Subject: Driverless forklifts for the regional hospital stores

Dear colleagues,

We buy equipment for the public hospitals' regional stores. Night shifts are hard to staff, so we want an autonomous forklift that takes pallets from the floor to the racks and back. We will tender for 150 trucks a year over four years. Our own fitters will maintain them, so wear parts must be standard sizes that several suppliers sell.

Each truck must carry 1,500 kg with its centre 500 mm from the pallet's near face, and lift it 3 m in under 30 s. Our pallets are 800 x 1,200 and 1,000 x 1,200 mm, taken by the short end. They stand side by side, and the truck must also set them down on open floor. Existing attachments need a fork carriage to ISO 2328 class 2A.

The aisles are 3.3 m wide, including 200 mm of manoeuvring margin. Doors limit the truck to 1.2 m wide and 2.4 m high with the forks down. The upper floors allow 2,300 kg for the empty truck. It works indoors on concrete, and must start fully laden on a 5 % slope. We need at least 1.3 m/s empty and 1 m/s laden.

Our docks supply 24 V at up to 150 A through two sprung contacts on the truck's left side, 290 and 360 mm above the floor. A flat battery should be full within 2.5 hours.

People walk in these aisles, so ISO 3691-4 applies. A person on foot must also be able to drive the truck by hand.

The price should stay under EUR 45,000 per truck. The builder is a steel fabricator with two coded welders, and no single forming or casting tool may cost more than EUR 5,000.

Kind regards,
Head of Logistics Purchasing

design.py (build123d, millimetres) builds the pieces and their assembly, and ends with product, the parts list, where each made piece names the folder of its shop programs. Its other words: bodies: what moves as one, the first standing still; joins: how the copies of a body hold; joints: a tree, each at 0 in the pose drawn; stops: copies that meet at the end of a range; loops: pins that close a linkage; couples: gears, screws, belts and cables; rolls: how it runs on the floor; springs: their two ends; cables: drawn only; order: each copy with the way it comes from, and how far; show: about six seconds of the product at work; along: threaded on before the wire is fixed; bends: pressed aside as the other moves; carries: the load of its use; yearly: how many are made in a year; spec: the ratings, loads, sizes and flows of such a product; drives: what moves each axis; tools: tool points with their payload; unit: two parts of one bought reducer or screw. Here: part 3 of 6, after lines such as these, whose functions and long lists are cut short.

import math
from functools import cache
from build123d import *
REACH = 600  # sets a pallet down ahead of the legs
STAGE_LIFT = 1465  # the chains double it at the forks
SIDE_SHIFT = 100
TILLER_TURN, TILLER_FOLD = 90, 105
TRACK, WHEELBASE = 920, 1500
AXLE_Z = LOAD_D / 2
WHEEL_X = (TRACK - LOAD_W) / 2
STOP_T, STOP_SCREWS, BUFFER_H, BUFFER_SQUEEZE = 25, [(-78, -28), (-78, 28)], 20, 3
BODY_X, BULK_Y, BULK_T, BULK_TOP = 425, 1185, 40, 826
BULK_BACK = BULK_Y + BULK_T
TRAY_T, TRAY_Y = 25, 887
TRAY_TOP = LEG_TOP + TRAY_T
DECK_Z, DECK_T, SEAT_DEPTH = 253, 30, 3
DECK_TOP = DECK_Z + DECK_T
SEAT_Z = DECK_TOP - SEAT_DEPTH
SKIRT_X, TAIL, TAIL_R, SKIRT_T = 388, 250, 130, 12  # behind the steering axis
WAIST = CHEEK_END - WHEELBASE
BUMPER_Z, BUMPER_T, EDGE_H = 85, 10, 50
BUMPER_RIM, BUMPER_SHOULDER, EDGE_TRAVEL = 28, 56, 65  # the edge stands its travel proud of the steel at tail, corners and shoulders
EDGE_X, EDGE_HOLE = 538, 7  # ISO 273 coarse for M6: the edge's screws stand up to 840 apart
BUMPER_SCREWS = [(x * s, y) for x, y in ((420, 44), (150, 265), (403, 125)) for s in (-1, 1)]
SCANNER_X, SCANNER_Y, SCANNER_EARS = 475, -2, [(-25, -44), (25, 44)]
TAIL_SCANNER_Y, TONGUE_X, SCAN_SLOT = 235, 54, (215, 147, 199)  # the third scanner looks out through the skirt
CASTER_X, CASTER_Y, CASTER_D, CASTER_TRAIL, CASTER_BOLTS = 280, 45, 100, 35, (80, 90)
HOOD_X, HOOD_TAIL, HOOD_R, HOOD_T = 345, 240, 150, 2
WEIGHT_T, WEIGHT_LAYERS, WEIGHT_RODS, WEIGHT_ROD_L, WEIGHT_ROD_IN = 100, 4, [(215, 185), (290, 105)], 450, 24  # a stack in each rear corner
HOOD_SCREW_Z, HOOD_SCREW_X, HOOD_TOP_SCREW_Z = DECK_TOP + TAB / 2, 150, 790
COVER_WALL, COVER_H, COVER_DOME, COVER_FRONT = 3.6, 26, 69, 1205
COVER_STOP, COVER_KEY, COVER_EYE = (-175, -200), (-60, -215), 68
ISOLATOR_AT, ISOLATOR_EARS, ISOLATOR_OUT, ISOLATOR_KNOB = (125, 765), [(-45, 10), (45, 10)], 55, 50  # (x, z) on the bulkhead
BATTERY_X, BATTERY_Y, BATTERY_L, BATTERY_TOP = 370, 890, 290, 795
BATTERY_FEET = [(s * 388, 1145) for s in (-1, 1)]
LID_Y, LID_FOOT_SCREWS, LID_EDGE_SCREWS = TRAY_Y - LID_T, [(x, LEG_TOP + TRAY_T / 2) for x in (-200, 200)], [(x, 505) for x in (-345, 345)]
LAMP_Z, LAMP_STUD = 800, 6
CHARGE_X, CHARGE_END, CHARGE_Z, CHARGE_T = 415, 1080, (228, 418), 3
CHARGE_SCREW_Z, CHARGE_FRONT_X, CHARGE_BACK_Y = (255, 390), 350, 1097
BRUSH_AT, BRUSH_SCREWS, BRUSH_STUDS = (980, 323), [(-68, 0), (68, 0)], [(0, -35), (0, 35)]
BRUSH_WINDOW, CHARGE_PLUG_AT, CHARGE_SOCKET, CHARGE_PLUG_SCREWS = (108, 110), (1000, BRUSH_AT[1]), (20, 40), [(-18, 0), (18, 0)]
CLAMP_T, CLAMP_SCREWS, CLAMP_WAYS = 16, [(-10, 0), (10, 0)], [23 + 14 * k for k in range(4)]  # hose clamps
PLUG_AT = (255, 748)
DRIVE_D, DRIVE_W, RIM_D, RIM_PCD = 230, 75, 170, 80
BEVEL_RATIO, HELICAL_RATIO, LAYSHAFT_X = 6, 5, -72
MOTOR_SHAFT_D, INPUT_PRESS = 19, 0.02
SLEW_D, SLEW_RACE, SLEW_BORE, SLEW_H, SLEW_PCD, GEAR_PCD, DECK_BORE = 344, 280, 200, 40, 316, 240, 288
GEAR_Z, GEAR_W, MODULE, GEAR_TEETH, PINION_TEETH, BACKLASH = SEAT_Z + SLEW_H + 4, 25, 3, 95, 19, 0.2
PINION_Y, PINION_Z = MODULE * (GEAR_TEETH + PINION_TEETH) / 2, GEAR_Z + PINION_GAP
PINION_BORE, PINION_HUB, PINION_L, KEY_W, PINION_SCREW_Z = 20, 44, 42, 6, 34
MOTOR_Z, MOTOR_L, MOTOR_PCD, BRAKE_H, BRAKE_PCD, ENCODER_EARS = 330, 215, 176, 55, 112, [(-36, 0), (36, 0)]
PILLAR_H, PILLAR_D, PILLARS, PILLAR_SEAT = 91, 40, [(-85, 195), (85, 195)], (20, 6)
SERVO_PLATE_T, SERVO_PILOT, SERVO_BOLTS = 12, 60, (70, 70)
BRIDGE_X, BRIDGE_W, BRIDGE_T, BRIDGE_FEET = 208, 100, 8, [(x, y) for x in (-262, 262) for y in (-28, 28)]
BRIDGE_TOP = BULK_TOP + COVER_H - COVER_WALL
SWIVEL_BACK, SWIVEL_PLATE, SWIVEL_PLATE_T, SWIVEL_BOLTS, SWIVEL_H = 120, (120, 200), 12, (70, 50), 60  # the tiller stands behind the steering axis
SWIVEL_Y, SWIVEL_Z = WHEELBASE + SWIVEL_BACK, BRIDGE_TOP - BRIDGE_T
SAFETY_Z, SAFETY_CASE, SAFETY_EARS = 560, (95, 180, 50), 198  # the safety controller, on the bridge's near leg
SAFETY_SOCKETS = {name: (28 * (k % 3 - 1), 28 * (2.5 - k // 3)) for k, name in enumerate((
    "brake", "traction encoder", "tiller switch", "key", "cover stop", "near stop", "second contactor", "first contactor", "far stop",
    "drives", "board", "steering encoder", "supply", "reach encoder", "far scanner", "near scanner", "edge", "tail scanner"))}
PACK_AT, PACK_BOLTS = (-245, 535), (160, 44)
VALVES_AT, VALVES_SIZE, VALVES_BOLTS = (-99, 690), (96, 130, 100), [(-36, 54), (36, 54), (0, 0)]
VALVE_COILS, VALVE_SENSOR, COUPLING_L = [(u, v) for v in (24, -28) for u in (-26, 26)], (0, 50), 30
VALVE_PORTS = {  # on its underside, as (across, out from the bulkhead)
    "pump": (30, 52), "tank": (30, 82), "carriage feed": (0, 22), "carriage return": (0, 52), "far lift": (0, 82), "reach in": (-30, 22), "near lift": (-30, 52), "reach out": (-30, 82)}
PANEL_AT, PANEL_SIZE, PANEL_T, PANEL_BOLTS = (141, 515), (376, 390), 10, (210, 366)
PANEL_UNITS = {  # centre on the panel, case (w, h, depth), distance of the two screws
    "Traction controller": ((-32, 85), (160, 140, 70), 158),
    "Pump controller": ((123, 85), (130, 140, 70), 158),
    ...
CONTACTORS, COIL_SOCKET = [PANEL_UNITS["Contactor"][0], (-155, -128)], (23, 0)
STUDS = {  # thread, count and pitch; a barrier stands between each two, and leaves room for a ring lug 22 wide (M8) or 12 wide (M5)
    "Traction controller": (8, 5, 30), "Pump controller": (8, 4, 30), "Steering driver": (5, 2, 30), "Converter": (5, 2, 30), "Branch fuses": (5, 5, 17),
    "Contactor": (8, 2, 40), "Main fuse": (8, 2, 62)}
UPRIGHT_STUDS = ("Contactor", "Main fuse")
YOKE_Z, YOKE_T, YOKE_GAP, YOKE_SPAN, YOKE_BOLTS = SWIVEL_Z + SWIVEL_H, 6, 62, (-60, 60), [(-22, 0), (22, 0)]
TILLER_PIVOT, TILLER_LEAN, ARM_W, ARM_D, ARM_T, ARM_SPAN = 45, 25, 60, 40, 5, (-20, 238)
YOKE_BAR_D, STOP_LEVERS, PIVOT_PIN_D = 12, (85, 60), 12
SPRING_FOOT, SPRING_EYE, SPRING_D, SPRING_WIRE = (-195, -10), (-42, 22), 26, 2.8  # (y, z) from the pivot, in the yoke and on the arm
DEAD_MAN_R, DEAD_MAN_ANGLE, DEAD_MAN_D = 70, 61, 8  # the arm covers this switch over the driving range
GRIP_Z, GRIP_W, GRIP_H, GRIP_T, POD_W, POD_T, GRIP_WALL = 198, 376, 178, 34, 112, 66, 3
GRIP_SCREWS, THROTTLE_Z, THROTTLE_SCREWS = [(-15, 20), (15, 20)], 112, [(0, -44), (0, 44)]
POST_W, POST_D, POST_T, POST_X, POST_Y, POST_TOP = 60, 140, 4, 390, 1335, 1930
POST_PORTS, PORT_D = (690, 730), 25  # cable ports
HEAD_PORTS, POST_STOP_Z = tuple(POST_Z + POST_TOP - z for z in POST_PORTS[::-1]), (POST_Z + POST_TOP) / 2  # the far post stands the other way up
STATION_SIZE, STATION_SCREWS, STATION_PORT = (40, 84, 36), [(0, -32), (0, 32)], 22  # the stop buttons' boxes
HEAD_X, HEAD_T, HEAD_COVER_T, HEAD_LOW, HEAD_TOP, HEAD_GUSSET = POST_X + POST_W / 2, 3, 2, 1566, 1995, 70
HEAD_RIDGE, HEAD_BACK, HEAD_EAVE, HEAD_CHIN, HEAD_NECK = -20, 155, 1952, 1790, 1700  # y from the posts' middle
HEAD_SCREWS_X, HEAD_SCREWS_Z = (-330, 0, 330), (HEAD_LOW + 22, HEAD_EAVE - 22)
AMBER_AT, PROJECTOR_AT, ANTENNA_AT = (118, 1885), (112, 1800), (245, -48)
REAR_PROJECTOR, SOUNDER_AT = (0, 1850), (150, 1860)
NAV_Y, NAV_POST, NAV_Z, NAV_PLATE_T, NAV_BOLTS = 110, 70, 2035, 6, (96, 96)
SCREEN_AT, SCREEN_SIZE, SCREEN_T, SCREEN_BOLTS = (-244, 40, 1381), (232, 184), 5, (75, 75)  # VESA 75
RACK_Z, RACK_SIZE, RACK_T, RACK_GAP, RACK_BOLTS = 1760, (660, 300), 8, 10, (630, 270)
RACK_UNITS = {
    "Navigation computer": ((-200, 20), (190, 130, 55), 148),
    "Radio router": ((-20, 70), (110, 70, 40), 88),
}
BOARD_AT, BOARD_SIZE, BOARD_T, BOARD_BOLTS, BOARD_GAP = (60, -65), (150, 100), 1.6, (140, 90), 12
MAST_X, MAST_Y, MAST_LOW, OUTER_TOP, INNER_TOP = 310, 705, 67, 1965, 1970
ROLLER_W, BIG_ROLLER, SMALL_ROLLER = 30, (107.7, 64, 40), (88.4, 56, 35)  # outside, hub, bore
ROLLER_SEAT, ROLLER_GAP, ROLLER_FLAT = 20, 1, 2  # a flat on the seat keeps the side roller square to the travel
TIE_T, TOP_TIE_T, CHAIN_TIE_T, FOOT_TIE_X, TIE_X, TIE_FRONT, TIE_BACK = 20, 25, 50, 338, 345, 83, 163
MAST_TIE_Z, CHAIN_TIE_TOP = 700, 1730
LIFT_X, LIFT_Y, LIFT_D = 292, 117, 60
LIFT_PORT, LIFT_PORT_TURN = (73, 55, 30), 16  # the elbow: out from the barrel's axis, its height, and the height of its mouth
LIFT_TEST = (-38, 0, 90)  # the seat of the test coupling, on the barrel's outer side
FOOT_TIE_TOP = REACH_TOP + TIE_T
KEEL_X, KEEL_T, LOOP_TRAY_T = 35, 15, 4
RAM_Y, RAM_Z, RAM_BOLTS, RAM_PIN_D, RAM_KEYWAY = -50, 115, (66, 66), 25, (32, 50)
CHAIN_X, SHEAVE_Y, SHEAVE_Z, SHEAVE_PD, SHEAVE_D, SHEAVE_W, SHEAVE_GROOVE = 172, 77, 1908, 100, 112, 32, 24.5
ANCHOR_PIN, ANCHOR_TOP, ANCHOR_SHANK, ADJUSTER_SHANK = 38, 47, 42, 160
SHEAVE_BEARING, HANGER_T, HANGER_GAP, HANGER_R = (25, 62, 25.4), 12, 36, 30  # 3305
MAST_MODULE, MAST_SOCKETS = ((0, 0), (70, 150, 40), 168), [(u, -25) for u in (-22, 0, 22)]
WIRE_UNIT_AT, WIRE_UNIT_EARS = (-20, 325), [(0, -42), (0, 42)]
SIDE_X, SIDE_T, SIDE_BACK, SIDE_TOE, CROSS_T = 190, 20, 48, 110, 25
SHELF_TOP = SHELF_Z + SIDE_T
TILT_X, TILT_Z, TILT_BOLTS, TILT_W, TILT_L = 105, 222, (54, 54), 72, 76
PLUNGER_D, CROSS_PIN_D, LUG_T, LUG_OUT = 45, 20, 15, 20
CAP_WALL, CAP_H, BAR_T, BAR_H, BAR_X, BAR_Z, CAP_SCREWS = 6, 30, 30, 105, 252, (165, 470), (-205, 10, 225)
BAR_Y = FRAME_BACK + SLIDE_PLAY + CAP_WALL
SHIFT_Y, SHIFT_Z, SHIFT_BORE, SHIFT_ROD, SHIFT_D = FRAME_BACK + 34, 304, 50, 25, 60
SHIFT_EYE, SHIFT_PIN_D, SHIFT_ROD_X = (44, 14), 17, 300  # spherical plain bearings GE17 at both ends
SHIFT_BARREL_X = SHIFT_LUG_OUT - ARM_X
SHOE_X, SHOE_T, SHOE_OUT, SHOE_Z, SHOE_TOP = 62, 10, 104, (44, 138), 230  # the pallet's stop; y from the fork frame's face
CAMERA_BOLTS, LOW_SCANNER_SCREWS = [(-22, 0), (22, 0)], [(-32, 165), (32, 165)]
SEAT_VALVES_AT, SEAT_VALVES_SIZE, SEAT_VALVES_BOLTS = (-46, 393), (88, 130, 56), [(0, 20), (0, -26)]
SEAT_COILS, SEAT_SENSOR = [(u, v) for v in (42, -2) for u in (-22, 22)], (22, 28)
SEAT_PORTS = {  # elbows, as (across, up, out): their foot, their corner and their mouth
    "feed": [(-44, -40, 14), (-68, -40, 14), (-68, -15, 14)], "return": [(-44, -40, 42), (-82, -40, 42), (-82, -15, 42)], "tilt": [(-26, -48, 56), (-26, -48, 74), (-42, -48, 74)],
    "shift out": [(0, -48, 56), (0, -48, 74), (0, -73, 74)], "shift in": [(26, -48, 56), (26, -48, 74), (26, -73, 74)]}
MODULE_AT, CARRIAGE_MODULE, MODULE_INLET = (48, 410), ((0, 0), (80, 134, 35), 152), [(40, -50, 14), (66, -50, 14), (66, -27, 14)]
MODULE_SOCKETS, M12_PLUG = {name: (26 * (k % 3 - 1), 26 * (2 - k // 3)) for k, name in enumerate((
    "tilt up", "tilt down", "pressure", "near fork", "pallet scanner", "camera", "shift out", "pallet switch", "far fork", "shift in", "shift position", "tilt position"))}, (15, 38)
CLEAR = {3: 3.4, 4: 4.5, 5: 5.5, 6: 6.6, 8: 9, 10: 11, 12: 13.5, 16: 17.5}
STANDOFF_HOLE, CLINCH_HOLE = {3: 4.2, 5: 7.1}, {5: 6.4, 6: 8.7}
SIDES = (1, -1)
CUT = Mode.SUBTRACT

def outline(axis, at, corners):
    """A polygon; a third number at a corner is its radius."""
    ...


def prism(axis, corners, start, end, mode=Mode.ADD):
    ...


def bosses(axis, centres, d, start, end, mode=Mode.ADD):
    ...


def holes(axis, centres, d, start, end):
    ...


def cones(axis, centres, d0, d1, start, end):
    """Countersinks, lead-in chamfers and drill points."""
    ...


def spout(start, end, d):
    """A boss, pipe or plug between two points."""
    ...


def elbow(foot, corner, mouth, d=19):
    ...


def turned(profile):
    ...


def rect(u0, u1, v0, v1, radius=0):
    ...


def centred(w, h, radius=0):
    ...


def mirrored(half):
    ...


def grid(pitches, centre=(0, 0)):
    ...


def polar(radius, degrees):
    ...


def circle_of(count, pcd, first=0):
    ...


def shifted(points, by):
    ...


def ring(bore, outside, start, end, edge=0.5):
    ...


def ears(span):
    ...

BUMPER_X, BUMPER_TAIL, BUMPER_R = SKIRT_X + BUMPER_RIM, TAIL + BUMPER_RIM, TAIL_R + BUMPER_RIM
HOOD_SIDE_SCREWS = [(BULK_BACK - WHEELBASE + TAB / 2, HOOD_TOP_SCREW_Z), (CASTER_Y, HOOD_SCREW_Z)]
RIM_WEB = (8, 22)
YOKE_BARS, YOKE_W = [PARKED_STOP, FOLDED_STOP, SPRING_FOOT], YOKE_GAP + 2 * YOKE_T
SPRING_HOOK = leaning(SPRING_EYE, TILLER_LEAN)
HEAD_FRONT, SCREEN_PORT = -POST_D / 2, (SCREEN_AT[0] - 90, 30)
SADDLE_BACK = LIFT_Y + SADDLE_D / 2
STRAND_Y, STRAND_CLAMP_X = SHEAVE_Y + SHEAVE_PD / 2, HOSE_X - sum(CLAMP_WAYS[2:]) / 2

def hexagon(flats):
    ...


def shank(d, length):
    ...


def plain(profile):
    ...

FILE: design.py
def hexagon_bolt(d, length, flats, high):
    with BuildPart() as bolt:
        turned([*shank(d, length), (0, 0)])
        prism("z", hexagon(flats), 0, high)
    return bolt.part


@cache
def nut(d, flats, high):
    with BuildPart() as part:
        prism("z", hexagon(flats), 0, high)
        holes("z", [(0, 0)], d, 0, high)
    return part.part


def pin(d, start, end):
    return plain([(0, start), (d / 2 - 0.4, start), (d / 2, start + 0.4), (d / 2, end - 0.4), (d / 2 - 0.4, end), (0, end)])


def sleeve(bore, outside, start, end):
    return plain(rect(bore / 2, outside / 2, start, end))


def bearing_ring(size, outer):
    bore, outside, wide = size
    race = bore + 0.4 * (outside - bore)
    return plain(ring(race + 0.1, outside, 0, wide, 0.4) if outer else ring(bore, race, 0, wide, 0.4))


def lock_nut(d, flats, high, collar):
    with BuildPart() as part:
        prism("z", hexagon(flats), 0, high)
        bosses("z", [(0, 0)], flats - 1, high, collar)
        holes("z", [(0, 0)], d, 0, collar)
    return part.part


def e_clip(size):
    groove, outside, t = size
    with BuildPart() as clip:
        bosses("z", [(0, 0)], outside, 0, t)
        holes("z", [(0, 0)], groove, 0, t)
        prism("z", rect(0, outside, -groove / 2, groove / 2), 0, t, CUT)
    return clip.part


def make_key():
    with BuildPart() as key:
        prism("z", rect(PINION_BORE / 2 - 3.5, PINION_BORE / 2 + 2.5, -KEY_W / 2, KEY_W / 2), 4, 36)
    return key.part


def roller_hub(size):
    """The fixed part of a combined roller, with its side roller, whose axis is x."""
    bore = size[2] / 2
    with BuildPart() as hub:
        turned([(bore + 0.5, 0), (size[1] / 2, 0), (size[1] / 2, ROLLER_W - 1), (0, ROLLER_W - 1), (0, ROLLER_SEAT), (bore, ROLLER_SEAT), (bore, 0.5)])
        prism("z", rect(-0.6 * bore, 0.6 * bore, bore - ROLLER_FLAT + 0.05, bore + 1), 0.5, ROLLER_SEAT)
        with BuildPart():
            bosses("x", [(0, ROLLER_W + ROLLER_GAP - 9.15)], 18, -8, 8)
            prism("z", centred(30, 30), ROLLER_W - 2, 2 * ROLLER_W, Mode.INTERSECT)
    return hub.part


def roller_ring(size):
    return plain([(size[1] / 2 + 0.03, 0), (size[0] / 2, 0, 1.5), (size[0] / 2, ROLLER_W, 1.5), (size[1] / 2 + 0.03, ROLLER_W)])


def tyre(bore, outside, wide):
    return plain([(bore / 2, -wide / 2), (outside / 2 - 14, -wide / 2), (outside / 2, 3 - wide / 2, 8), (outside / 2, wide / 2 - 3, 8), (outside / 2 - 14, wide / 2),
        (bore / 2, wide / 2)])


def grommet(hole, wall):
    """Its barb snaps behind the wall."""
    r, bore, lip = hole / 2, hole / 2 - 1.5, hole / 2 + 2.5
    return plain([(bore, -wall - 2.5), (r - 0.5, -wall - 2.5), (r + 0.7, -wall), (r, -wall), (r, 0), (lip, 0), (lip, 2), (bore, 2, 1.5)])


def clinch_nut(d, body, high):
    return plain([(d / 2, -0.9), (CLINCH_HOLE[d] / 2, -0.9), (CLINCH_HOLE[d] / 2, 0), (body / 2, 0), (body / 2, high), (d / 2, high)])


def make_hose_clamp():
    with BuildPart() as clamp:
        prism("z", rect(-18, 18, -CLAMP_WAYS[-1] - 9, 10, 4), 0, CLAMP_T)
        holes("z", [(0, -v) for v in CLAMP_WAYS], 12, 0, CLAMP_T)
        holes("z", CLAMP_SCREWS, CLEAR[6], 0, CLAMP_T)
    return clamp.part


def make_buffer():
    return plain([*shank(6, 12), (10, 0), (10, BUFFER_H, 2), (0, BUFFER_H)])


def chain_anchor(length):
    with BuildPart() as anchor:
        turned([*shank(16, length), (0, 0)])
        prism("y", mirrored([(12, 0), (12, ANCHOR_TOP, 3)]), -11, 11)
        bosses("x", [(0, ANCHOR_PIN)], 8, -14, 14)
    return anchor.part


def make_fork_lock():
    return plain([(0, -46), (3.5, -46), (4, -45), (4, -30), (6, -30), (6, 0), (9, 0), (9, 8), (5, 8), (5, 14), (13, 17, 2), (13, 27, 4), (0, 27)])


def make_grease_nipple():
    with BuildPart() as nipple:
        turned([*shank(6, 6), (2, 0), (2, 6), (3.2, 7.5), (3.2, 8.5), (2, 10), (0, 10)])
        prism("z", hexagon(7), 0, 3)
    return nipple.part


# ---- Bought drive units, with their origin on the wheel's axis or their mounting face
NECK = (GEAR_Z - SLEW_H - DRIVE_D / 2, MOTOR_Z - DRIVE_D / 2)
HELICAL = (NECK[0] - 42, NECK[0] - 24)
INPUT_R, CROWN_FACE = -LAYSHAFT_X / (1 + HELICAL_RATIO), LAYSHAFT_X + 13


def make_gearbox_case():
    with BuildPart() as case:
        prism("x", [(-88, -88, 87), (88, -88, 87), (88, 30, 60), (52, HELICAL[0] - 7), (-52, HELICAL[0] - 7), (-88, 30, 60)], -110, -42)
        bosses("x", [(0, 0)], 90, -42, -10)
        bosses("z", [(LAYSHAFT_X, 0)], 132, HELICAL[0] - 8, NECK[0] - 18)
        bosses("z", [(0, 0)], 80, HELICAL[0] - 8, NECK[0] - 18)
        bosses("z", [(0, 0)], SLEW_RACE - 6, NECK[0] - 18, NECK[0])
        bosses("z", [(0, 0)], SLEW_BORE - 0.1, *NECK)
        holes("x", [(0, 0)], 160, -96, -48)
        holes("x", [(0, 0)], 45.1, -104, 0)
        holes("z", [(LAYSHAFT_X, 0)], 25.1, 60, HELICAL[1] + 12)
        holes("z", [(LAYSHAFT_X, 0)], 123, HELICAL[0] - 1, HELICAL[1] + 1)
        holes("z", [(0, 0)], 33, HELICAL[0] - 1, HELICAL[1] + 1)
        holes("z", [(0, 0)], 30.1, HELICAL[1], NECK[1])
        holes("z", [(0, 0)], 110, NECK[1] - 4, NECK[1])
        holes("z", circle_of(8, GEAR_PCD), 10, NECK[0] - 17, NECK[0])
        holes("z", circle_of(6, MOTOR_PCD), 8, NECK[1] - 20, NECK[1])
    return case.part


def make_gearbox_output():
    with BuildPart() as shaft:
        crown = shifted([(22.5, -6), (60, -6), (60, 0), (75, 0), (75, 10), (22.5, 10)], (0, CROWN_FACE))
        turned([(0, -103), (22.5, -103), *crown, (22.5, -8), (54, -8), (54, RIM_WEB[0]), (22.47, RIM_WEB[0]), (22.47, 18), (21.5, 19), (0, 19)])
        holes("z", circle_of(5, RIM_PCD), 10, -8, RIM_WEB[0])
    return shaft.part


def make_gearbox_layshaft():
    wheel = HELICAL_RATIO * INPUT_R - 0.2
    return plain([(0, 61), (10, 61), (12.5, 75), (12.5, HELICAL[0]), (wheel, HELICAL[0]), (wheel, HELICAL[1]), (12.5, HELICAL[1]), (12.5, HELICAL[1] + 11), (0, HELICAL[1] + 11)])


def keyed(start, end, mode=Mode.ADD, d=MOTOR_SHAFT_D):
    """The motor's shaft with its key."""
    bosses("z", [(0, 0)], d, start, end, mode)
    prism("z", rect(0, 12, -3, 3), start, end, mode)


def make_gearbox_input():  # the pinion comes loose with the gearbox, and runs on the motor's bearings
    (low, high), top, bore = HELICAL, NECK[1] - 6, MOTOR_SHAFT_D - INPUT_PRESS
    with BuildPart() as shaft:
        turned([(0, low), (INPUT_R - 1, low), (INPUT_R, low + 1), (INPUT_R, high + 2), (15, high + 5), (15, top), (0, top)])
        keyed(NECK[1] - 40, top, CUT, bore)
        cones("z", [(0, 0)], bore + 1, bore, top, top - 0.5)
    return shaft.part


def make_slewing_outer():
    race = SLEW_RACE / 2 + 0.05
    with BuildPart() as outer:
        turned([(race, 0), (SLEW_D / 2, 0), (SLEW_D / 2, SLEW_H, 1), (race, SLEW_H), (race, 30), (race + 8, 22), (race, 14)])
        holes("z", circle_of(8, SLEW_PCD, 22.5), CLEAR[10], 0, SLEW_H)
    return outer.part


def make_slewing_inner():
    race = SLEW_RACE / 2
    with BuildPart() as inner:
        turned([(SLEW_BORE / 2, 4), (race, 4), (race, 14), (race + 8, 22), (race, 30), (race, SLEW_H + 4), (SLEW_BORE / 2, SLEW_H + 4)])
        holes("z", circle_of(8, GEAR_PCD), CLEAR[10], 0, SLEW_H + 4)
    return inner.part


def make_traction_stator():
    with BuildPart() as motor:
        turned([(12.55, -3), (54.95, -3), (54.95, 0), (97, 0), (97, 14), (77, 14), (77, MOTOR_L, 6), (12.55, MOTOR_L), (12.55, MOTOR_L - 20), (44, MOTOR_L - 20),
            (44, 22), (12.55, 22)])
        prism("z", rect(-34, 34, -108, -70, 6), 120, 185)
        bosses("z", [(x, -94) for x in (-22, 0, 22)], 10, 185, 197)
        holes("z", circle_of(6, MOTOR_PCD), CLEAR[8], 0, 14)
        holes("z", circle_of(3, BRAKE_PCD, 90), 6, MOTOR_L - 16, MOTOR_L)
    return motor.part


def make_traction_rotor():
    with BuildPart() as rotor:
        turned([(0, -6), (12.5, -6), (12.5, 38), (43.5, 38), (43.5, MOTOR_L - 36), (12.5, MOTOR_L - 36), (12.5, MOTOR_L), (0, MOTOR_L)])
        keyed(-38, -6)
        keyed(MOTOR_L, MOTOR_L + 24)
        bosses("z", [(0, 0)], 10, MOTOR_L + 24, MOTOR_L + BRAKE_H + 20)
    return rotor.part


def make_brake_body():
    with BuildPart() as brake:
        turned([(16, 0), (64, 0), (64, BRAKE_H, 3), (16, BRAKE_H), (16, 15), (49, 15), (49, 5), (16, 5)])
        holes("z", circle_of(3, BRAKE_PCD, 90), CLEAR[6], 0, BRAKE_H)
        holes("z", ENCODER_EARS, 4, BRAKE_H - 10, BRAKE_H)
    return brake.part


def make_brake_disc():
    with BuildPart() as disc:
        turned([(0, 0), (15, 0), (15, 5.2), (48, 5.2), (48, 14.8), (15, 14.8), (15, 22), (0, 22)])
        keyed(0, 22, CUT)
    return disc.part


def make_traction_encoder():
    with BuildPart() as encoder:
        prism("z", centred(84, 20, 9), 0, 3)
        bosses("z", [(0, 0)], 58, 0, 36)
        bosses("y", [(0, 22)], 12, -42, 42)  # one socket for each controller
        holes("z", [(0, 0)], 10.1, 0, 24)
        holes("z", ENCODER_EARS, CLEAR[4], 0, 3)
    return encoder.part


SERVO_Z = DECK_TOP + PILLAR_H + SERVO_PLATE_T


def make_steering_servo():
    with BuildPart() as servo:
        prism("z", centred(86, 86, 8), 0, 10)
        bosses("z", [(0, 0)], SERVO_PILOT - 0.04, -5, 0)
        bosses("z", [(0, 0)], 80, 10, 105)
        prism("z", centred(62, 62, 8), 105, 245)
        bosses("y", [(0, 225), (0, 195)], 20, -45, -30)
        bosses("x", [(0, 225)], 16, 30, 45)
        holes("z", [(0, 0)], 30.1, -5, 50)
        holes("z", grid(SERVO_BOLTS), CLEAR[6], 0, 10)
    return servo.part


def make_servo_shaft():
    with BuildPart() as shaft:
        turned([(0, 1), (PINION_BORE / 2 - 1, 1), (PINION_BORE / 2 - 0.01, 2), (PINION_BORE / 2 - 0.01, PINION_L), (15, PINION_L), (15, SERVO_Z - PINION_Z + 50),
            (0, SERVO_Z - PINION_Z + 50)])
        prism("z", rect(PINION_BORE / 2 - 3.5, PINION_BORE, -KEY_W / 2, KEY_W / 2), 4, 36, CUT)
    return shaft.part


CASTER_AXLE = CASTER_D / 2 - DECK_Z


def make_caster_housing():
    with BuildPart() as housing_:
        prism("z", centred(104, 114, 10), -10, 0)
        bosses("z", [(0, 0)], 84, -112, -10)
        holes("z", [(0, 0)], 40.1, -112, -50)
        holes("z", grid(CASTER_BOLTS), CLEAR[10], -10, 0)
    return housing_.part


def make_caster_fork():
    with BuildPart() as fork:
        turned([(0, -124), (42, -124), (42, -112.1), (20, -112.1), (20, -50.1), (0, -50.1)])
        for side in SIDES:
            prism("x", [(-24, -120), (24, -120), (CASTER_TRAIL + 20, CASTER_AXLE - 16, 12), (CASTER_TRAIL - 16, CASTER_AXLE - 16, 12)], side * 25.5, side * 32)
        bosses("x", [(CASTER_TRAIL, CASTER_AXLE)], 16, -35, 35)
    return fork.part


def make_caster_wheel():
    return tyre(16.1, CASTER_D, 50)

def sector(inner, outer, low, high, half_angle):
    with BuildPart(mode=Mode.PRIVATE) as part:
        revolve(outline("y", 0, rect(inner, outer, low, high)).rotate(Axis.Z, -half_angle), Axis.Z, 2 * half_angle)
    return part.part


def make_swivel_base():
    with BuildPart() as base:
        prism("z", centred(86, 66, 8), 0, 8)
        bosses("z", [(0, 0)], 58, 8, 34)
        holes("z", [(0, 0)], 40.1, 0, 34)
        add(sector(22, 27, 29, 34, TILLER_TURN + 10), mode=CUT)
        holes("z", grid(SWIVEL_BOLTS), CLEAR[6], 0, 8)
    return base.part


def make_swivel_shaft():
    pilot = PORT_D / 2 - 0.3  # locates the yoke; the cable leaves by its rounded mouth
    with BuildPart() as shaft:
        turned([(9, 1), (20, 1), (20, 34), (31, 34), (31, SWIVEL_H, 1), (pilot, SWIVEL_H), (pilot, SWIVEL_H + 7, 1), (9, SWIVEL_H + 7, 2)])
        add(sector(22.3, 26.7, 30, 34, 10))  # stop
        holes("z", YOKE_BOLTS, 8, SWIVEL_H - 14, SWIVEL_H)
    return shaft.part


def make_throttle():
    top = GRIP_H - THROTTLE_Z
    with BuildPart() as throttle:
        prism("z", centred(74, 70, 8), -40, 0)
        prism("z", centred(84, 104, 10), 0, 4)
        prism("z", centred(70, 44, 14), 4, 22)
        prism("x", [(51, 1), (top + 1, 1), (top + 1, -50, 2), (top + 14, -50, 6), (top + 14, 20, 14), (51, 20, 4)], -34, 34)  # the belly pad wraps over the head's top
        for side in SIDES:
            prism("x", [(-30, 8, 3), (30, 8, 3), (10, 26, 6), (-10, 26, 6)], side * 34, side * 58)
        holes("z", THROTTLE_SCREWS, CLEAR[4], 0, 4)
    return throttle.part


# ---- Bought hydraulics
LIFT_FLOOR, PISTON_H = 25, 30
LIFT_ROD_TOP = INNER_TOP - FOOT_TIE_TOP


def make_lift_barrel():
    r, end, (out, port, mouth) = LIFT_D / 2, LIFT_FLOOR + PISTON_H + STAGE_LIFT, LIFT_PORT
    with BuildPart() as barrel:
        turned([(0, 0), (r - 1, 0), (r, 1), (r, end + 110), (r - 6, end + 116), (20.05, end + 116), (20.05, end), (25, end), (25, LIFT_FLOOR), (0, LIFT_FLOOR)])
        spout((r - 4, 0, port), (r + 14, 0, port), 26)  # the port's boss, with the burst valve in it
        elbow((r + 14, 0, port), (out, 0, port), (out, 0, mouth))
        spout((4 - r, *LIFT_TEST[1:]), LIFT_TEST, 22)
        holes("x", [LIFT_TEST[1:]], 10, LIFT_TEST[0], LIFT_TEST[0] + 9)
        holes("z", [(0, 0)], 12, 0, 20)
    return barrel.part


def make_test_coupling():
    with BuildPart() as coupling:
        turned([*shank(10, 8), (6, 0), (6, 22), (10, 22, 1), (10, 38, 2), (0, 38)])
        prism("z", hexagon(17), 0, 7)
    return coupling.part


def make_lift_rod():  # a plunger: the oil passes the flats of its stop ring, and works on the rod's 40
    with BuildPart() as rod:
        turned([(0, LIFT_FLOOR), (24.95, LIFT_FLOOR), (24.95, LIFT_FLOOR + PISTON_H), (20, LIFT_FLOOR + PISTON_H), (20, LIFT_ROD_TOP), (0, LIFT_ROD_TOP)])
        prism("z", centred(43, LIFT_D), 0, LIFT_ROD_TOP, Mode.INTERSECT)
        holes("z", [(0, 0)], 12, LIFT_ROD_TOP - 28, LIFT_ROD_TOP)
    return rod.part


RAM_FLOOR, RAM_EYE, RAM_PORTS, RAM_BOSS = -151, BULK_Y - MAST_Y - RAM_Y, (-75, -148), 44


def make_reach_barrel():
    r, end = LIFT_D / 2, RAM_FLOOR + 25 + REACH
    with BuildPart() as barrel:
        prism("z", centred(90, 90, 8), 0, 18)
        bosses("z", [(0, 0)], 2 * r, RAM_FLOOR - 16, end + 30)
        for z in RAM_PORTS:
            spout((0, 0, z), (0, RAM_BOSS, z), 26)
        spout((0, 0, end + 12), (0, RAM_BOSS - 2, end + 12), 22)
        bosses("z", [(0, r + 6)], 10, RAM_PORTS[0], end + 12)  # the pipe to the rod's end
        holes("z", [(0, 0)], 50, RAM_FLOOR, end)
        holes("z", [(0, 0)], 30.1, end, end + 30)
        holes("z", grid(RAM_BOLTS), CLEAR[12], 0, 18)
    return barrel.part


def make_reach_rod():
    with BuildPart() as rod:
        turned([(0, RAM_FLOOR), (24.95, RAM_FLOOR), (24.95, RAM_FLOOR + 25), (15, RAM_FLOOR + 25), (15, RAM_EYE), (0, RAM_EYE)])
        bosses("x", [(0, RAM_EYE)], 44, 2 - KEEL_X, KEEL_X - 2)
        holes("x", [(0, RAM_EYE)], RAM_PIN_D, -KEEL_X, KEEL_X)
        holes("z", [(0, 0)], 8, RAM_EYE, RAM_EYE + 25)
    return rod.part


TILT_FACE, CROSS_PIN_Y = MAST_Y + SIDE_BACK - CROSS_T, BAR_Y + BAR_T + LUG_OUT
PLUNGER_TRAVEL = (-12, 28)
TILT_INLET, TILT_SOCKET, TILT_LINK_Z, TILT_PORT_L = (-10, 59), (18, 30), 18, 14  # on the top, and on each side a port for the pipe that links the two; spare ports are plugged


def make_tilt_barrel():
    with BuildPart() as barrel:
        prism("z", centred(TILT_W, TILT_W, 5), 0, TILT_L)
        bosses("y", [TILT_INLET], 19, 0, TILT_W / 2 + TILT_PORT_L)
        bosses("y", [TILT_SOCKET], 12, 0, TILT_W / 2 + TILT_PORT_L)
        bosses("x", [(0, TILT_LINK_Z)], 19, -TILT_W / 2 - TILT_PORT_L, TILT_W / 2 + TILT_PORT_L)
        holes("z", [(0, 0)], 50, 20 + PLUNGER_TRAVEL[0], 30 + PLUNGER_TRAVEL[1])
        holes("z", [(0, 0)], PLUNGER_D + 0.1, 20, TILT_L)
        holes("z", grid(TILT_BOLTS), CLEAR[8], 0, TILT_L)
        holes("z", grid(TILT_BOLTS), 14, TILT_L - 15, TILT_L)
    return barrel.part


def make_tilt_plunger():
    r, eye = PLUNGER_D / 2, TILT_FACE - CROSS_PIN_Y
    with BuildPart() as plunger:
        turned([(0, 20), (24.95, 20), (24.95, 30), (r, 30), (r, eye + 12), (r - 3, eye + 15), (0, eye + 15)])
        bosses("x", [(0, eye)], CROSS_PIN_D, -r - LUG_T - 1, r + LUG_T + 1)
    return plunger.part


# From the barrel's eye; x is to the rear, y up
SHIFT_PISTON, SHIFT_ROD_END, SHIFT_PORTS, SHIFT_PORT_AT, SHIFT_BLOCK = (142, 162), SHIFT_ROD_X - SHIFT_BARREL_X, (146, 174), (43, -30), (132, 188)


def make_shift_barrel():
    back, front, (eye, wide), pipe = SHIFT_PISTON[0] - SIDE_SHIFT, SHIFT_PISTON[1] + SIDE_SHIFT, SHIFT_EYE, polar(SHIFT_D / 2 + 5, 45)
    with BuildPart() as barrel:
        bosses("z", [(0, 0)], SHIFT_D, back - 16, front + 28)
        prism("x", rect(-eye / 2, eye / 2, -eye / 2, back, eye / 2 - 1), -wide / 2, wide / 2)
        prism("z", rect(15, SHIFT_PORT_AT[0] + 12, -15, SHIFT_D / 2, 3), *SHIFT_BLOCK)  # both ports, with a pipe to each end
        bosses("y", [(SHIFT_PORT_AT[0], z) for z in SHIFT_PORTS], 19, SHIFT_PORT_AT[1], 0)
        bosses("z", [pipe], 8, back - 6, front + 8)
        for z in (back - 6, front + 8):
            spout((0, 0, z), (*polar(SHIFT_D / 2 + 10, 45), z), 12)
        bosses("z", [(SHIFT_PORT_AT[0], 5)], 12, SHIFT_BLOCK[1], SHIFT_BLOCK[1] + 10)  # the position sensor's socket
        holes("z", [(0, 0)], SHIFT_BORE, back, front)
        holes("z", [(0, 0)], SHIFT_ROD + 0.1, front, front + 28)
        holes("x", [(0, 0)], SHIFT_PIN_D, -wide, wide)
    return barrel.part


def make_shift_rod():
    (back, front), (eye, wide) = SHIFT_PISTON, SHIFT_EYE
    with BuildPart() as rod:
        turned([(0, back), (SHIFT_BORE / 2 - 0.05, back), (SHIFT_BORE / 2 - 0.05, front), (SHIFT_ROD / 2, front), (SHIFT_ROD / 2, SHIFT_ROD_END - 30), (0, SHIFT_ROD_END - 30)])
        prism("y", shifted(mirrored([(10, -30), (eye / 2, -12, 10), (eye / 2, eye / 2, eye / 2 - 1)]), (0, SHIFT_ROD_END)), -wide / 2, wide / 2)
        holes("y", [(0, SHIFT_ROD_END)], SHIFT_PIN_D, -wide, wide)
    return rod.part


def make_power_pack():
    with BuildPart() as pack:
        prism("z", centred(182, 68, 6), 0, 12)
        prism("z", centred(130, 68, 6), 12, 145)
        bosses("y", [(0, 80)], 125, 34, 240)
        prism("y", rect(-93, 93, 5, 215, 40), -249, -34)  # tank
        bosses("y", [(-25, 115), (25, 115)], 10, 240, 252)
        bosses("y", [(0, 182)], 36, -34, -10)  # filler and breather
        holes("z", grid(PACK_BOLTS), CLEAR[10], 0, 12)
    return pack.part


def make_valve_block():  # four coils (lift, lower, reach out, reach in), the lift's pressure sensor, and a G 1/4 coupling in each port
    w, h, deep = VALVES_SIZE
    with BuildPart() as block:
        prism("z", centred(w, h, 3), 0, deep)
        bosses("z", VALVE_COILS, 36, deep, deep + 50)
        bosses("z", [VALVE_SENSOR], 22, deep, deep + 50)
        for port in VALVE_PORTS.values():
            prism("y", shifted(hexagon(19), port), -h / 2 - 18, -h / 2)
        bosses("y", list(VALVE_PORTS.values()), 16, -h / 2 - COUPLING_L, -h / 2)
        holes("z", VALVES_BOLTS, CLEAR[8], 0, deep)
        holes("z", VALVES_BOLTS, 14, 66, deep)
    return block.part


def make_carriage_valves():  # four coils (tilt up and down, shift out and in), the tilt's pressure sensor, and a G 1/4 elbow in each port
    w, h, deep = SEAT_VALVES_SIZE
    with BuildPart() as block:
        prism("z", centred(w, h, 3), 0, deep)
        bosses("z", SEAT_COILS, 36, deep, deep + 50)
        bosses("y", [SEAT_SENSOR], 22, h / 2, h / 2 + 30)
        for port in SEAT_PORTS.values():
            elbow(*port)
        holes("z", SEAT_VALVES_BOLTS, CLEAR[6], 0, deep)
    return block.part


# ---- Bought electrics
def case_on_ears(layout, face):
    _, (w, h, _), span = layout
    prism("z", centred(min(w, 100), span + 14, 5), 0, 4)
    prism("z", centred(w, h, 6), 0, face)
    holes("z", ears(span), CLEAR[5], 0, 4)


def stud_places(name):
    """A controller's studs stand in a row under its top edge; a contactor's or a fuse's stand one above the other."""
    _, count, pitch = STUDS[name]
    steps = [(k - (count - 1) / 2) * pitch for k in range(count)]
    return [(0, -v) if name in UPRIGHT_STUDS else (v, PANEL_UNITS[name][1][1] / 2 - 16) for v in steps]


def unit(name, keyed_socket=True):
    """A cased unit on two ears, with a keyed socket and its power studs on the face."""
    layout = {**PANEL_UNITS, **RACK_UNITS}[name]
    _, (w, h, deep), _ = layout
    with BuildPart() as case:
        case_on_ears(layout, deep - 8)
        chamfer(case.edges().group_by(Axis.Z)[-1], 2)
        if keyed_socket:
            prism("z", shifted(centred(0.6 * w, 18, 3), (0, 16 - h / 2)), deep - 8, deep)
            prism("z", shifted([(-0.3 * w + 3, -6), (0.3 * w - 3, -6), (0.3 * w - 6, 6), (-0.3 * w + 3, 6)], (0, 16 - h / 2)), deep - 6, deep, CUT)
        if name in STUDS:
            studs, barrier = stud_places(name), centred(26, 2) if name in UPRIGHT_STUDS else centred(2, 26)
            bosses("z", studs, 2 * STUDS[name][0], deep - 8, deep - 3)
            bosses("z", studs, STUDS[name][0], deep - 3, deep + 4)
            for (u0, v0), (u1, v1) in zip(studs, studs[1:]):
                prism("z", shifted(barrier, ((u0 + u1) / 2, (v0 + v1) / 2)), deep - 8, deep + 8)
        if name == "Contactor":
            bosses("z", [COIL_SOCKET], 12, deep - 8, deep)
    return case.part


def make_carriage_module():  # drawn with an M12 plug in each socket
    deep, (d, length) = CARRIAGE_MODULE[1][2], M12_PLUG
    with BuildPart() as module:
        case_on_ears(CARRIAGE_MODULE, deep)
        bosses("z", list(MODULE_SOCKETS.values()), d, deep, deep + length)
        elbow(*MODULE_INLET, d + 2)
    return module.part


def mast_plug(k):
    (u, v), deep = MAST_SOCKETS[k], MAST_MODULE[1][2]
    return [(u, v, deep), (u, v, deep + 25), (u, v - 30, deep + 25)]


def make_mast_module():  # drawn with an angled M12 plug in each socket
    with BuildPart() as module:
        case_on_ears(MAST_MODULE, MAST_MODULE[1][2])
        for k in range(len(MAST_SOCKETS)):
            elbow(*mast_plug(k), M12_PLUG[0] + 2)
    return module.part


ISOLATOR_IN, ISOLATOR_FEED = (-47, PLUG_AT[1] - ISOLATOR_AT[1], 75), (0, -54, 55)  # the ends of its two M10 studs


def make_isolator():  # its knob stands through the top cover, and takes a padlock
    top = BULK_TOP + COVER_H + 4 - ISOLATOR_AT[1]
    with BuildPart() as isolator:
        prism("z", shifted(centred(106, 50, 6), (0, ISOLATOR_EARS[0][1])), 0, 4)
        prism("z", rect(-35, 35, -40, 45, 6), 0, 90)
        bosses("y", [(0, ISOLATOR_OUT)], ISOLATOR_KNOB, 45, top)
        prism("y", shifted(centred(14, ISOLATOR_KNOB - 6, 6), (0, ISOLATOR_OUT)), top, top + 20)
        spout((0, *ISOLATOR_IN[1:]), ISOLATOR_IN, 10)
        spout((0, 0, ISOLATOR_FEED[2]), ISOLATOR_FEED, 10)
        holes("z", ISOLATOR_EARS, CLEAR[6], 0, 4)
    return isolator.part


def make_safety_controller():
    w, h, deep = SAFETY_CASE
    with BuildPart() as case:
        prism("z", centred(40, SAFETY_EARS + 14, 5), 0, 4)
        prism("z", centred(w, h, 6), 0, deep - 8)
        bosses("z", list(SAFETY_SOCKETS.values()), 12, deep - 8, deep)
        holes("z", ears(SAFETY_EARS), CLEAR[5], 0, 4)
    return case.part


BATTERY_THREADS = [((CHARGE_FRONT_X, 0, z - TRAY_TOP), (0, 1, 0)) for z in CHARGE_SCREW_Z] + [((BATTERY_X, CHARGE_BACK_Y - BATTERY_Y, z - TRAY_TOP),
    (-1, 0, 0)) for z in CHARGE_SCREW_Z]
LID_BOSSES, LID_BOSS_Y = shifted(LID_EDGE_SCREWS, (0, -TRAY_TOP)), TRAY_Y - BATTERY_Y
CHARGE_SOCKET_AT = (CHARGE_PLUG_AT[0] - BATTERY_Y, CHARGE_PLUG_AT[1] - TRAY_TOP)


def make_battery():
    feet, top, middle = shifted(BATTERY_FEET, (0, -BATTERY_Y)), BATTERY_TOP - TRAY_TOP, BATTERY_L / 2
    with BuildPart() as battery:
        prism("z", rect(-BATTERY_X, BATTERY_X, 0, BATTERY_L, 6), 0, top)
        for side in SIDES:  # lifting eyes, under the lid
            prism("x", [(middle - 45, top), (middle + 45, top), (middle + 30, top + 29, 12), (middle - 30, top + 29, 12)], side * 320, side * 330)
            prism("x", rect(middle - 20, middle + 20, top + 1, top + 20, 9), side * 320, side * 330, CUT)
        prism("z", shifted(centred(808, 44, 6), (0, feet[0][1])), 0, 10)
        prism("y", shifted(centred(56, 22, 3), (PLUG_AT[0], PLUG_AT[1] - TRAY_TOP)), BATTERY_L - 30, BATTERY_L, CUT)
        prism("x", shifted(centred(*CHARGE_SOCKET, 3), CHARGE_SOCKET_AT), BATTERY_X - 25, BATTERY_X, CUT)  # behind its charge relay
        holes("x", shifted(CHARGE_PLUG_SCREWS, CHARGE_SOCKET_AT), 5, BATTERY_X - 14, BATTERY_X)
        bosses("y", LID_BOSSES, 20, LID_BOSS_Y, 0)
        holes("y", LID_BOSSES, 6, LID_BOSS_Y, LID_BOSS_Y + 12)
        holes("z", feet, CLEAR[12], 0, 10)
        holes("y", [(CHARGE_FRONT_X, z - TRAY_TOP) for z in CHARGE_SCREW_Z], 6, 0, 12)
        holes("x", [(CHARGE_BACK_Y - BATTERY_Y, z - TRAY_TOP) for z in CHARGE_SCREW_Z], 6, BATTERY_X - 12, BATTERY_X)
    return battery.part


def make_battery_plug():
    with BuildPart() as plug:
        prism("z", centred(56.04, 22.04, 3), -30, 0)
        prism("z", centred(74, 34, 5), 0, 70)
    return plug.part


CHARGE_PLUG = (52, 56, 24)


def make_charge_plug():
    with BuildPart() as plug:
        prism("z", centred(CHARGE_SOCKET[0] - 0.4, CHARGE_SOCKET[1] - 0.4, 3), -24, 0)
        prism("z", centred(*CHARGE_PLUG[:2], 5), 0, CHARGE_PLUG[2])
        holes("z", CHARGE_PLUG_SCREWS, CLEAR[5], 0, CHARGE_PLUG[2])
    return plug.part


def make_brush_plate():
    with BuildPart() as plate:
        prism("z", centred(180, 150, 18), 0, 12)
        for _, v in BRUSH_STUDS:
            prism("z", shifted(centred(110, 36, 6), (0, v)), 12, 14)
        bosses("z", BRUSH_STUDS, 10, -14, 0)
        holes("z", BRUSH_SCREWS, CLEAR[6], 0, 12)
    return plate.part


def make_safety_edge():
    with BuildPart() as edge:
        prism("z", mirrored([(EDGE_X, WAIST + 12, 22), (EDGE_X, BUMPER_SHOULDER + EDGE_TRAVEL + 6, 40)]), -EDGE_H, 0)
        prism("z", mirrored([(BUMPER_X + EDGE_TRAVEL, 0), (BUMPER_X + EDGE_TRAVEL, BUMPER_TAIL + EDGE_TRAVEL, BUMPER_R + EDGE_TRAVEL)]), -EDGE_H, 0)
        prism("z", mirrored([(SKIRT_X + 2, WAIST - 10), (SKIRT_X + 2, TAIL + 2, TAIL_R + 2)]), -EDGE_H, 0, CUT)
        holes("z", BUMPER_SCREWS, 6, -14, 0)
    return edge.part


def make_corner_scanner():
    with BuildPart() as scanner:
        prism("z", centred(72, 102, 8), 0, 5)
        prism("z", centred(76, 74, 10), 0, 58)
        turned([(0, 58), (31, 58), (36, 98), (38, 98), (38, 110, 4), (0, 110)])
        holes("z", SCANNER_EARS, CLEAR[5], 0, 5)
    return scanner.part


def make_pallet_scanner():  # stands inside the shoe
    with BuildPart() as scanner:
        prism("y", rect(-44, 44, 90, 178, 6), -6, 0)
        prism("z", rect(-48, 48, -86, 0, 12), 48, 100)
        holes("y", LOW_SCANNER_SCREWS, CLEAR[6], -6, 0)
    return scanner.part


def make_pallet_switch():  # its plunger stands 4 proud of the shoe, and the pallet pushes it flush
    with BuildPart() as switch:
        turned([(0, -SHOE_T - 4), (4, -SHOE_T - 4, 2), (4, -SHOE_T), (5.4, -SHOE_T), (6, 0.6 - SHOE_T), (6, 0), (6, 30), (0, 30)])
        prism("z", hexagon(17), 0, 4)
    return switch.part


def make_dead_man_switch():
    with BuildPart() as switch:
        turned([*shank(DEAD_MAN_D, YOKE_T), (DEAD_MAN_D / 2, 24), (0, 24)])
        prism("z", hexagon(13), 0, 4)
    return switch.part


def make_camera():
    with BuildPart() as camera:
        prism("y", rect(-33, 33, 0, 64, 5), -32, 36)
        prism("y", rect(-24, 24, 10, 54, 4), -32, -30, CUT)
        holes("z", CAMERA_BOLTS, 4, 0, 8)
    return camera.part


def make_laser_base():
    with BuildPart() as base:
        prism("z", centred(110, 110, 8), 0, 6)
        prism("z", centred(84, 84, 12), 6, 72)
        holes("z", grid(NAV_BOLTS), CLEAR[5], 0, 6)
    return base.part


def make_laser_head():
    return plain([(0, 72), (36, 72), (36, 124, 8), (0, 124)])


def make_screen():
    with BuildPart() as screen:
        prism("z", centred(SCREEN_SIZE[0] - 8, SCREEN_SIZE[1] - 4, 8), 0, 36)
        prism("z", centred(190, 144, 2), 35, 36, CUT)
        holes("z", grid(SCREEN_BOLTS), 4, 0, 8)
    return screen.part


def make_wire_encoder():
    with BuildPart() as encoder:
        prism("z", centred(20, 98, 6), 0, 4)
        prism("z", centred(50, 68, 10), 0, 32)
        holes("z", WIRE_UNIT_EARS, CLEAR[5], 0, 4)
    return encoder.part


STUD = shank(12, 14)  # lamps stand on a hollow M12 stud


def make_spot_lamp():
    with BuildPart() as lamp:
        turned([*STUD, (0, 0)])
        prism("z", shifted(centred(86, 46, 22), (0, -LAMP_STUD)), 0, 24)
        fillet(lamp.edges().group_by(Axis.Z)[-1], 8)
    return lamp.part


def make_amber_lamp():
    return plain([*STUD, (30, 0), (30, 28, 14), (0, 28)])


def make_sounder():
    return plain([*STUD, (34, 0), (34, 22, 3), (28, 22), (8, 14), (0, 14)])


def make_line_projector():
    with BuildPart() as projector:
        turned([*STUD, (14, 0), (14, 5), (7, 5), (7, 36), (0, 36)])
        with Locations(Plane((0, -22, 40), z_dir=(0, -0.8, 0.6))):
            Cylinder(24, 52)
        with Locations(Plane((0, 22, 30), z_dir=(1, 0, 0))):
            Torus(16, 2)  # the slack of its lead, which lets it be aimed
    return projector.part


def make_antenna():
    with BuildPart() as antenna:
        turned([*STUD, (10, 0), (10, 8), (6, 12), (6, 26, 3), (0, 26)])
        with Locations(Plane((0, 0, 20), z_dir=(0.8, 0, 0.6))):
            Cone(4.5, 7, 118, align=(Align.CENTER, Align.CENTER, Align.MIN))
    return antenna.part


def make_stop_button():
    return plain([(0, -42), (10, -42), (10, -16), (11, -16), (11, 0), (15, 0), (15, 6), (9, 6), (9, 12), (20, 13, 1), (20, 22, 6), (0, 24)])


def make_stop_station():  # the button and its contacts in a box, with an M12 plug in its back
    w, h, deep = STATION_SIZE
    with BuildPart() as station:
        prism("z", centred(w, h, 5), 0, deep)
        turned([(0, deep), (15, deep), (15, deep + 6), (9, deep + 6), (9, deep + 12), (20, deep + 13, 1), (20, deep + 22, 6), (0, deep + 24)])
        bosses("z", MIDDLE, M12_PLUG[0], -M12_PLUG[1], 0)
        holes("z", STATION_SCREWS, CLEAR[5], 0, deep)
        holes("z", STATION_SCREWS, 10, 10, deep)
    return station.part


def make_key_switch():
    with BuildPart() as switch:
        turned([(0, -42), (10, -42), (10, -16), (11, -16), (11, 0), (15, 0), (15, 9, 2), (0, 9)])
        prism("z", centred(8, 2), 5, 9, CUT)
    return switch.part


def make_photocell():
    with BuildPart() as cell:
        turned([*shank(12, 24), (0, 0)])
        prism("z", hexagon(15), 0, 4)
        bosses("z", [(0, 0)], 11, 4, 9)
    return cell.part


FORK_PLUG = [(0, 0, 4), (0, 0, 22), (0, 28, 22)]


def make_fork_socket():  # drawn with the harness's angled plug in it
    with BuildPart() as socket_:
        turned([*shank(12, 3.5), (0, 0)])
        prism("z", hexagon(15), 0, 4)
        elbow(*FORK_PLUG, M12_PLUG[0])
    return socket_.part


# ---- Where the copies stand
def on(point, way=(0, 0, 1), x_dir=None):
    """The piece's z points the given way."""
    return Location(Plane(point, x_dir or ((0, 1, 0) if way[0] else (1, 0, 0)), way))


def sideways(x, y, z):
    """A pair with z pointing outward; their y is up."""
    return [on((side * x, y, z), (side, 0, 0), (0, side, 0)) for side in SIDES]


def facing_back(x, y, z):
    return on((x, y, z), (0, 1, 0), (-1, 0, 0))


def facing_front(x, y, z):
    return on((x, y, z), (0, -1, 0))


def plates(x, t, y=0, z=0):
    """A pair of like plates, t thick, whose inner faces are x from the middle."""
    return [Pos(x, y, z), Pos(-x - t, y, z)]


def turned_pair(x, y=0, z=0):
    return [Pos(x, y, z), Pos(-x, y, z) * Rot(0, 0, 180)]


def at(places, points, z=0, under=False):
    """Copies at points on the pieces that stand at places."""
    return [place * Pos(u, v, z) * Rot(180 * under, 0, 0) for place in places for u, v in points]


MIDDLE = [(0, 0)]
STEER_AXIS, WHEEL_CENTRE = Pos(0, WHEELBASE, 0), Pos(0, WHEELBASE, DRIVE_D / 2)
MAST, GANTRY = Pos(0, MAST_Y, 0), Pos(0, POST_Y, 0)
TILLER_Z = YOKE_Z + TILLER_PIVOT
YOKE = Pos(0, SWIVEL_Y, TILLER_Z)
TILLER = YOKE * Rot(TILLER_LEAN, 0, 0)
HUBS = sideways(WHEEL_X, 0, AXLE_Z)
DRIVE_AXLE = [on((0, WHEELBASE, DRIVE_D / 2), (1, 0, 0))]
DECK, SLEW, MOTOR, BRAKE = ([Pos(0, WHEELBASE, z)] for z in (DECK_TOP, SEAT_Z, MOTOR_Z, MOTOR_Z + MOTOR_L))
PINION, SERVO = ([Pos(0, WHEELBASE + PINION_Y, z)] for z in (PINION_Z, SERVO_Z))
CASTERS = [Pos(side * CASTER_X, WHEELBASE + CASTER_Y, DECK_Z) for side in SIDES]
BUMPER = [Pos(0, WHEELBASE, BUMPER_Z)]
SCANNERS = [*turned_pair(SCANNER_X, WHEELBASE + SCANNER_Y, BUMPER_Z + BUMPER_T), Pos(0, WHEELBASE + TAIL_SCANNER_Y, BUMPER_Z + BUMPER_T) * Rot(0, 0, 90)]
SAFETY_AT = [on((BRIDGE_X, WHEELBASE, SAFETY_Z), (1, 0, 0))]
HOOD_TABS = [place for y, z in HOOD_SIDE_SCREWS for place in sideways(HOOD_X - HOOD_T, WHEELBASE + y, z)] + [facing_back(side * HOOD_SCREW_X,
    WHEELBASE + HOOD_TAIL - HOOD_T, HOOD_SCREW_Z) for side in SIDES]
PANEL, PACK, VALVES = ([facing_back(x, BULK_BACK, z)] for x, z in (PANEL_AT, PACK_AT, VALVES_AT))
RACK_Y = POST_Y + HEAD_FRONT - HEAD_T + RACK_GAP
RACK = [facing_back(0, RACK_Y, RACK_Z)]
BOARD = at(RACK, [BOARD_AT], BOARD_GAP)
BRIDGE, SWIVEL = [Pos(0, WHEELBASE, BRIDGE_TOP)], [Pos(0, SWIVEL_Y, SWIVEL_Z)]
THROTTLE = [TILLER * facing_back(0, POD_T / 2, GRIP_Z + THROTTLE_Z)]
SPRING_WAY = (Vector(0, *SPRING_HOOK) - Vector(0, *SPRING_FOOT)).normalized()
SPRING_FROM = YOKE.position + Vector(0, *SPRING_FOOT) + SPRING_WAY * (YOKE_BAR_D / 2)
HEAD_REAR = POST_Y + HEAD_BACK + HEAD_COVER_T
STOP_BUTTON = [Pos(COVER_STOP[0], WHEELBASE + COVER_STOP[1], BULK_TOP + COVER_H)]
STATIONS = [facing_back(side * POST_X, POST_Y + POST_D / 2, POST_STOP_Z) for side in SIDES]
ISOLATOR = [facing_back(ISOLATOR_AT[0], BULK_BACK, ISOLATOR_AT[1])]
WEIGHT_TOP = DECK_TOP + WEIGHT_LAYERS * WEIGHT_T
KEY_SWITCH = [Pos(COVER_KEY[0], WHEELBASE + COVER_KEY[1], BULK_TOP + COVER_H)]
TILLER_PIN = [YOKE * on((YOKE_W / 2, 0, 0), (1, 0, 0))]
HEAD_SCREWS = [facing_back(x, y, z) for x in HEAD_SCREWS_X for y, z in zip((POST_Y + POST_D / 2 + HEAD_COVER_T, HEAD_REAR), HEAD_SCREWS_Z)]
AMBERS = sideways(HEAD_X + HEAD_T, POST_Y + AMBER_AT[0], AMBER_AT[1])
PROJECTORS = [*sideways(HEAD_X + HEAD_T, POST_Y + PROJECTOR_AT[0], PROJECTOR_AT[1]), facing_back(REAR_PROJECTOR[0], HEAD_REAR, REAR_PROJECTOR[1])]
SOUNDER = [facing_back(SOUNDER_AT[0], HEAD_REAR, SOUNDER_AT[1])]
ANTENNA = [Pos(ANTENNA_AT[0], POST_Y + ANTENNA_AT[1], HEAD_TOP)]
SPOT = [facing_front(0, LID_Y, LAMP_Z + LAMP_STUD)]
NAV = [Pos(0, POST_Y + NAV_Y, NAV_Z + NAV_PLATE_T)]
SCREEN = [facing_back(SCREEN_AT[0], POST_Y + SCREEN_AT[1], SCREEN_AT[2])]
BRUSH = [on((CHARGE_X, *BRUSH_AT), (1, 0, 0))]
CHARGE = [on((BATTERY_X, *CHARGE_PLUG_AT), (1, 0, 0))]
RAM = [facing_front(0, BULK_Y, RAM_Z)]
RAM_PIN = [on((KEEL_X + KEEL_T, MAST_Y + RAM_Y, RAM_Z), (1, 0, 0))]
LIFTS = [Pos(side * LIFT_X, MAST_Y + LIFT_Y, FOOT_TIE_TOP) * Rot(0, 0, turn) for side, turn in zip(SIDES, (180 + LIFT_PORT_TURN, -LIFT_PORT_TURN))]
STRAPS = [facing_back(side * LIFT_X, MAST_Y + SADDLE_BACK, CHAIN_TIE_TOP - CHAIN_TIE_T / 2) for side in SIDES]
SHEAVES = sideways(CHAIN_X, MAST_Y + SHEAVE_Y, SHEAVE_Z)
HANGERS = [Pos(side * (CHAIN_X + way * (HANGER_GAP + HANGER_T) / 2), MAST_Y + SHEAVE_Y, SHEAVE_Z) for way in SIDES for side in SIDES]

SHEAVE_PINS = at(SHEAVES, MIDDLE, HANGER_GAP / 2 + HANGER_T)
REAR_STRAND, FRONT_STRAND = MAST_Y + STRAND_Y, MAST_Y + STRAND_Y - SHEAVE_PD
ADJUSTERS, ANCHORS = ([Pos(side * CHAIN_X, y, z) for side in SIDES] for y, z in ((REAR_STRAND, CHAIN_TIE_TOP), (FRONT_STRAND, SHELF_TOP)))
